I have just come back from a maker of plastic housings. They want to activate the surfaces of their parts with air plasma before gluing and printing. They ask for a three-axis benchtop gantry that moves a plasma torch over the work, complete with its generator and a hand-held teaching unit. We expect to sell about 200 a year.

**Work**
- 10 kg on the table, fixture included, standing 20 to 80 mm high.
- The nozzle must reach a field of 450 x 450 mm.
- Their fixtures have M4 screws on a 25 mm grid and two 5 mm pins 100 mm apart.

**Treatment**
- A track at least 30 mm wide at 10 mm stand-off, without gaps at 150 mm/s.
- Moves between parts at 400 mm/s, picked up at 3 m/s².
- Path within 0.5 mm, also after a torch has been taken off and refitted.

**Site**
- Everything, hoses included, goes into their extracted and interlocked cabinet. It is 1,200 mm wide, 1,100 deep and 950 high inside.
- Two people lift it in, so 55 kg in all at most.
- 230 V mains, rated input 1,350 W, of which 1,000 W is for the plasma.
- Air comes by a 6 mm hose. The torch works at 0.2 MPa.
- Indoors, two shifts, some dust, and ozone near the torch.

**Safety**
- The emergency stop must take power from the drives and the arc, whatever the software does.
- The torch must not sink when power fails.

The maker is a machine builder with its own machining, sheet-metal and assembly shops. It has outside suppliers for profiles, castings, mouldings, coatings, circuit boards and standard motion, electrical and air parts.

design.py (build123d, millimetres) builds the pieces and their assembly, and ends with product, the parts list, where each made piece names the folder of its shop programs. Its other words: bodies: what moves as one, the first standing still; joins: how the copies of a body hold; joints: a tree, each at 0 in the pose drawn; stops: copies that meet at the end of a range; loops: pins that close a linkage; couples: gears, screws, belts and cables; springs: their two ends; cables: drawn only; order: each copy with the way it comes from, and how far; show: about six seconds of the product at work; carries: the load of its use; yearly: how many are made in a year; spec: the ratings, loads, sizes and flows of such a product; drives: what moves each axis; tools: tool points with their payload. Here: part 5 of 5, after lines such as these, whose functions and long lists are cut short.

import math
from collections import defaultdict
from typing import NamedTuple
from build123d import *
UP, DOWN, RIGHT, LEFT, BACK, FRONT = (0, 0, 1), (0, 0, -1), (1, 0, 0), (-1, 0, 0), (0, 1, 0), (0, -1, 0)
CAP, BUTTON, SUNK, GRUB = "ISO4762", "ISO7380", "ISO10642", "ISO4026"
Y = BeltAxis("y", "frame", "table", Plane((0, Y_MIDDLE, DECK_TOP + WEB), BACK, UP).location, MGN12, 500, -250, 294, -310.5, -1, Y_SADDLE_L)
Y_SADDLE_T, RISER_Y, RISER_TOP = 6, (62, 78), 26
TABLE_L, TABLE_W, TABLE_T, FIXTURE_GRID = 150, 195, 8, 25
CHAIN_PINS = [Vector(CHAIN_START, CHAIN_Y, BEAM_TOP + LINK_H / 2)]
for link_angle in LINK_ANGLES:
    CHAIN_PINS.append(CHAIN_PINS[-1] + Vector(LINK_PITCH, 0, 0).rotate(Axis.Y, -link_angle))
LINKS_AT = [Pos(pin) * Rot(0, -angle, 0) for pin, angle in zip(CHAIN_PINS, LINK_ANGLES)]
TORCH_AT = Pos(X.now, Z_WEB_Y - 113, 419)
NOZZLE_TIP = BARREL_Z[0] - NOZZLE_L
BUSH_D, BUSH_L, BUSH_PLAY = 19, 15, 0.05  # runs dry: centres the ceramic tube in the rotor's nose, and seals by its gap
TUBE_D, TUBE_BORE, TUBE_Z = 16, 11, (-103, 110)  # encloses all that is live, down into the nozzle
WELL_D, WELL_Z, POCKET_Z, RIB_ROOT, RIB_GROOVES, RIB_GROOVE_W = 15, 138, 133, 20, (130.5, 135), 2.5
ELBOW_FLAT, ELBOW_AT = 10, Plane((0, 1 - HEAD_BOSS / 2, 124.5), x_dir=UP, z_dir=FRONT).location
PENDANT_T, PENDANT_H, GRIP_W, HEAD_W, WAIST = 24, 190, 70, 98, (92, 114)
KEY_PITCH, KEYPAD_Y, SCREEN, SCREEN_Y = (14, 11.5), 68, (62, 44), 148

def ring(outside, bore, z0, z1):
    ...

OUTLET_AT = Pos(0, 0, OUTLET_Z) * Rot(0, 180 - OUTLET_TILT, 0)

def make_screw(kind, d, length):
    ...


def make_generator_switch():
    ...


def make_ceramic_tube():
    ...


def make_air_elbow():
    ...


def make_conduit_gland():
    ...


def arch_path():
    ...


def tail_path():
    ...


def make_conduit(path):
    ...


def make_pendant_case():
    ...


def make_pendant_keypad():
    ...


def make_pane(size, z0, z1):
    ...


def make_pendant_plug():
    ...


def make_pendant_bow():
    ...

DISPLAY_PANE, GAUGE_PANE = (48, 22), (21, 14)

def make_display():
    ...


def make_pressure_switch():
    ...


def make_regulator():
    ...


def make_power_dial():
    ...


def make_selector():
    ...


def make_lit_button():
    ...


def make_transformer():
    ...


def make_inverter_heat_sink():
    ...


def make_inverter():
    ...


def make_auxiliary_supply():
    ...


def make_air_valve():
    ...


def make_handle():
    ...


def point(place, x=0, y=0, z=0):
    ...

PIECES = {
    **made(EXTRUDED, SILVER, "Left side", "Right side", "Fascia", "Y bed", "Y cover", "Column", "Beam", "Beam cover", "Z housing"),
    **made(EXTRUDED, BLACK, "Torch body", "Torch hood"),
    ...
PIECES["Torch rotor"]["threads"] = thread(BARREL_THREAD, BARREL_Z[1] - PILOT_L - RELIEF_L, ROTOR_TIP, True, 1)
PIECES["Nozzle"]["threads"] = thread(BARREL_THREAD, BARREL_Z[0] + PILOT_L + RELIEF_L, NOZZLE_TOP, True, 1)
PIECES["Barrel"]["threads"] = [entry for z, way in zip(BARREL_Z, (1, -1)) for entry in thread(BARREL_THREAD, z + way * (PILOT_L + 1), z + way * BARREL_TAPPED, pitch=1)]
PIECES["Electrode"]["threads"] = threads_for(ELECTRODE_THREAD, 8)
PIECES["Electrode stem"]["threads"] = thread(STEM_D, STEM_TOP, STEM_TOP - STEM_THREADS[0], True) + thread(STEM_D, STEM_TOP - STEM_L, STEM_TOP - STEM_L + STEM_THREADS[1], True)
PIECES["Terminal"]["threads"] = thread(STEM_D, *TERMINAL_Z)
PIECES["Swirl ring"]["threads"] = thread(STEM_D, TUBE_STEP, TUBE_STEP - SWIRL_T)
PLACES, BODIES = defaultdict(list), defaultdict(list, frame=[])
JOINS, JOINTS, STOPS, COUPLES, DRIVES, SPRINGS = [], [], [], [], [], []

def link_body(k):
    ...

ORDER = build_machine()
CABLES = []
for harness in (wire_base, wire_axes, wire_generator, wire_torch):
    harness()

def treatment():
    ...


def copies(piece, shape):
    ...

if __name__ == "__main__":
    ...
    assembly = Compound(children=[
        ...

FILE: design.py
        *copies("Ceramic tube", make_ceramic_tube()),  # Ceramic tube
        *copies("Guide bush", ring(BUSH_D, TUBE_D + BUSH_PLAY, 0, BUSH_L)),  # Guide bush
        *copies("Terminal boot", ring(WELL_D + 0.5, 7, 0, 14)),  # Terminal boot
        *copies("Air elbow", make_air_elbow()),  # Air elbow
        *copies("Conduit gland", make_conduit_gland()),  # Conduit gland
        *copies("Conduit arch", make_conduit(arch_path())),  # Conduit arch
        *copies("Conduit tail", make_conduit(tail_path())),  # Conduit tail
        *copies("Pendant case", make_pendant_case()),  # Pendant case
        *copies("Pendant keypad", make_pendant_keypad()),  # Pendant keypad
        *copies("Pendant screen", make_pane(SCREEN, PENDANT_T - 2, PENDANT_T - 1)),  # Pendant screen
        *copies("Pendant bow", make_pendant_bow()),  # Pendant bow
        *copies("Pendant plug", make_pendant_plug()),  # Pendant plug
        *copies("Display", make_display()),  # Display
        *copies("Display pane", make_pane(DISPLAY_PANE, 1, 2)),  # Display pane
        *copies("Pressure switch", make_pressure_switch()),  # Pressure switch
        *copies("Pressure readout", make_pane(GAUGE_PANE, 3.5, 4.5)),  # Pressure readout
        *copies("Regulator", make_regulator()),  # Regulator
        *copies("Power dial", make_power_dial()),  # Power dial
        *copies("Selector", make_selector()),  # Selector
        *copies("Green button", make_lit_button()),  # Green button
        *copies("Amber button", make_lit_button()),  # Amber button
        *copies("Transformer", make_transformer()),  # Transformer
        *copies("Inverter heat sink", make_inverter_heat_sink()),  # Inverter heat sink
        *copies("Inverter", make_inverter()),  # Inverter
        *copies("Auxiliary supply", make_auxiliary_supply()),  # Auxiliary supply
        *copies("Air valve", make_air_valve()),  # Air valve
        *copies("Handle", make_handle()),  # Handle
        *copies("Generator switch", make_generator_switch()),  # Generator switch
        *copies("Countersunk screw M3x6", make_screw(SUNK, 3, 6)),  # Countersunk screw M3x6
        *copies("Countersunk screw M4x16", make_screw(SUNK, 4, 16)),  # Countersunk screw M4x16
        *copies("Countersunk screw M5x20", make_screw(SUNK, 5, 20)),  # Countersunk screw M5x20
        *copies("Set screw M3x4", make_screw(GRUB, 3, 4)),  # Set screw M3x4
        *copies("Set screw M3x5", make_screw(GRUB, 3, 5)),  # Set screw M3x5
        *copies("Set screw M4x12", make_screw(GRUB, 4, 12)),  # Set screw M4x12
        *copies("Cap screw M3x6", make_screw(CAP, 3, 6)),  # Cap screw M3x6
        *copies("Cap screw M3x8", make_screw(CAP, 3, 8)),  # Cap screw M3x8
        *copies("Cap screw M3x10", make_screw(CAP, 3, 10)),  # Cap screw M3x10
        *copies("Cap screw M3x12", make_screw(CAP, 3, 12)),  # Cap screw M3x12
        *copies("Cap screw M3x16", make_screw(CAP, 3, 16)),  # Cap screw M3x16
        *copies("Cap screw M3x20", make_screw(CAP, 3, 20)),  # Cap screw M3x20
        *copies("Cap screw M4x10", make_screw(CAP, 4, 10)),  # Cap screw M4x10
        *copies("Cap screw M4x14", make_screw(CAP, 4, 14)),  # Cap screw M4x14
        *copies("Cap screw M4x16", make_screw(CAP, 4, 16)),  # Cap screw M4x16
        *copies("Cap screw M4x35", make_screw(CAP, 4, 35)),  # Cap screw M4x35
        *copies("Cap screw M4x60", make_screw(CAP, 4, 60)),  # Cap screw M4x60
        *copies("Cap screw M5x8", make_screw(CAP, 5, 8)),  # Cap screw M5x8
        *copies("Cap screw M5x16", make_screw(CAP, 5, 16)),  # Cap screw M5x16
        *copies("Cap screw M6x20", make_screw(CAP, 6, 20)),  # Cap screw M6x20
        *copies("Button screw M3x5", make_screw(BUTTON, 3, 5)),  # Button screw M3x5
        *copies("Button screw M3x6", make_screw(BUTTON, 3, 6)),  # Button screw M3x6
        *copies("Button screw M3x8", make_screw(BUTTON, 3, 8)),  # Button screw M3x8
        *copies("Button screw M4x6", make_screw(BUTTON, 4, 6)),  # Button screw M4x6
        *copies("Button screw M4x8", make_screw(BUTTON, 4, 8)),  # Button screw M4x8
        *copies("Button screw M4x12", make_screw(BUTTON, 4, 12)),  # Button screw M4x12
        *copies("Button screw M5x8", make_screw(BUTTON, 5, 8)),  # Button screw M5x8
        *copies("Button screw M5x12", make_screw(BUTTON, 5, 12)),  # Button screw M5x12
    ])

product = {
    "name": "Three-axis benchtop plasma treatment gantry",
    "yearly": 200,
    "pieces": PIECES,
    "bodies": dict(BODIES),
    "joins": JOINS,
    "joints": JOINTS,
    "stops": STOPS,
    "loops": [{"between": [link_body(len(LINKS_AT)), "saddle"], "at": list(CHAIN_PINS[-1]), "axis": list(FRONT)}],
    "couples": COUPLES,
    "drives": DRIVES,
    "springs": SPRINGS,  # together 1 N at the top and 35 N at the bottom, against the slide's 32 N; the motor or its brake holds the rest
    "tools": [{"on": "Nozzle-1", "at": point(TORCH_AT, z=NOZZLE_TIP), "payload_kg": 0.5},  # an estimate for the largest nozzle
              {"on": "Table-1", "at": point(Y.carriage, z=RISER_TOP + TABLE_T), "payload_kg": 10}],
    # Platform mains, 110 to 230 V, 4 A: fused inlet (6.3 A), filter, two-pole rocker, power supply.
    # Earth: from the inlet to the stud in the floor, and on to supply, rear panel, fascia, deck, both sides and, through the drag chain, the Z housing.
    #   The deck panels are earthed by toothed washers; columns, beam and Y bed by dowels in bare holes.
    # 24 V, 14.6 A, from the power supply: motion card (0.9 A with the brake and both relay coils), fan (0.1 A), and the two stop relays' 30 A contacts in series.
    # Switched 24 V, 9 A at most, from those contacts: the Y, X and Z drivers (4.2 A peak each), and from each a four-core cable to its 3 A stepper.
    #   Y's runs under the deck, X's up the left column and along the beam, Z's on through the drag chain. There are no encoders.
    # Z brake, 24 V, 0.3 A: its own lead and MOSFET on the card, fed through the mushroom. The card opens it 0.5 s after it has enabled the drivers,
    #   and closes it before it disables them or when one gives an alarm; a stop or a reset of the card closes it at once.
    # 5 V, 1 A, and 3.3 V, 0.3 A, made on the card: its logic, the drivers' step, direction and enable inputs, and the pendant.
    # Card inputs: three home switches (three cores each, beside the motor cables), the drivers' alarm, start, reset and pause buttons.
    #   The fascia's DE-9 takes the pendant's plug for teaching (pins 7, 8, 9 and 5) or a computer's RS232 (pins 2, 3 and 5).
    # Stop, first contact: feeds both stop relays' coils, the brake and the plasma enable. After a stop the card closes the relays only on the reset button.
    # Stop, second contact: lies, by two cores of the link, in the generator's 24 V to the arc contactor's coil and the spin motor (1.4 A).
    #   The mushroom or a pulled link thus takes the mains off the inverter and the supply off the motor, in any mode and whatever the controllers do.
    # Generator mains, 230 V, 5 A: fused inlet (10 A), rocker, auxiliary supply, and by both poles of the arc contactor the inverter.
    #   Earth: inlet, studs in chassis and hood, the 0 V rail, and a core of its own to the torch's upper flange, which carries no working current.
    # 2 to 10 kV, 1000 W, from the transformer: high-voltage lead to the terminal; back from nozzle, barrel and rotor by the brush to the stud.
    #   The lead's braided screen is earthed at the stud and at the torch; motor and sensor leads beside it in the conduit have screens of their own.
    # Generator 24 V, 2.7 A, from the auxiliary supply: fan and generator board, which switches arc contactor, spin motor (1.3 A), air valve and lamps,
    #   sets the inverter, and reads stop loop, pressure switch, dial, selector, buttons and, through optocouplers, Hall sensor and plasma enable.
    # A cable of several cores is drawn as one lead, and the plugs at its ends and the two mains cords are left out
    "cables": CABLES,
    "order": ORDER,  # stop pins, and screws that travel and have no locking patch, go in with thread locker
    "show": treatment(),
    "carries": [{"on": ["Table-1"], "newtons": 100}],
    "spec": {"grams": 50000,  # an estimate: 43 kg of platform, 7 kg of generator and pendant
             "volts": 230, "watts": 1350,
             # The air comes by valve, regulator and 4 mm tube, about 45 l/min; only its way through the torch is listed
             "flows": [{"of": "air", "bar": 2, "in": point(TORCH_AT * ELBOW_AT, z=-8), "out": point(TORCH_AT * OUTLET_AT, z=12), "bore": 1.2}]},
}
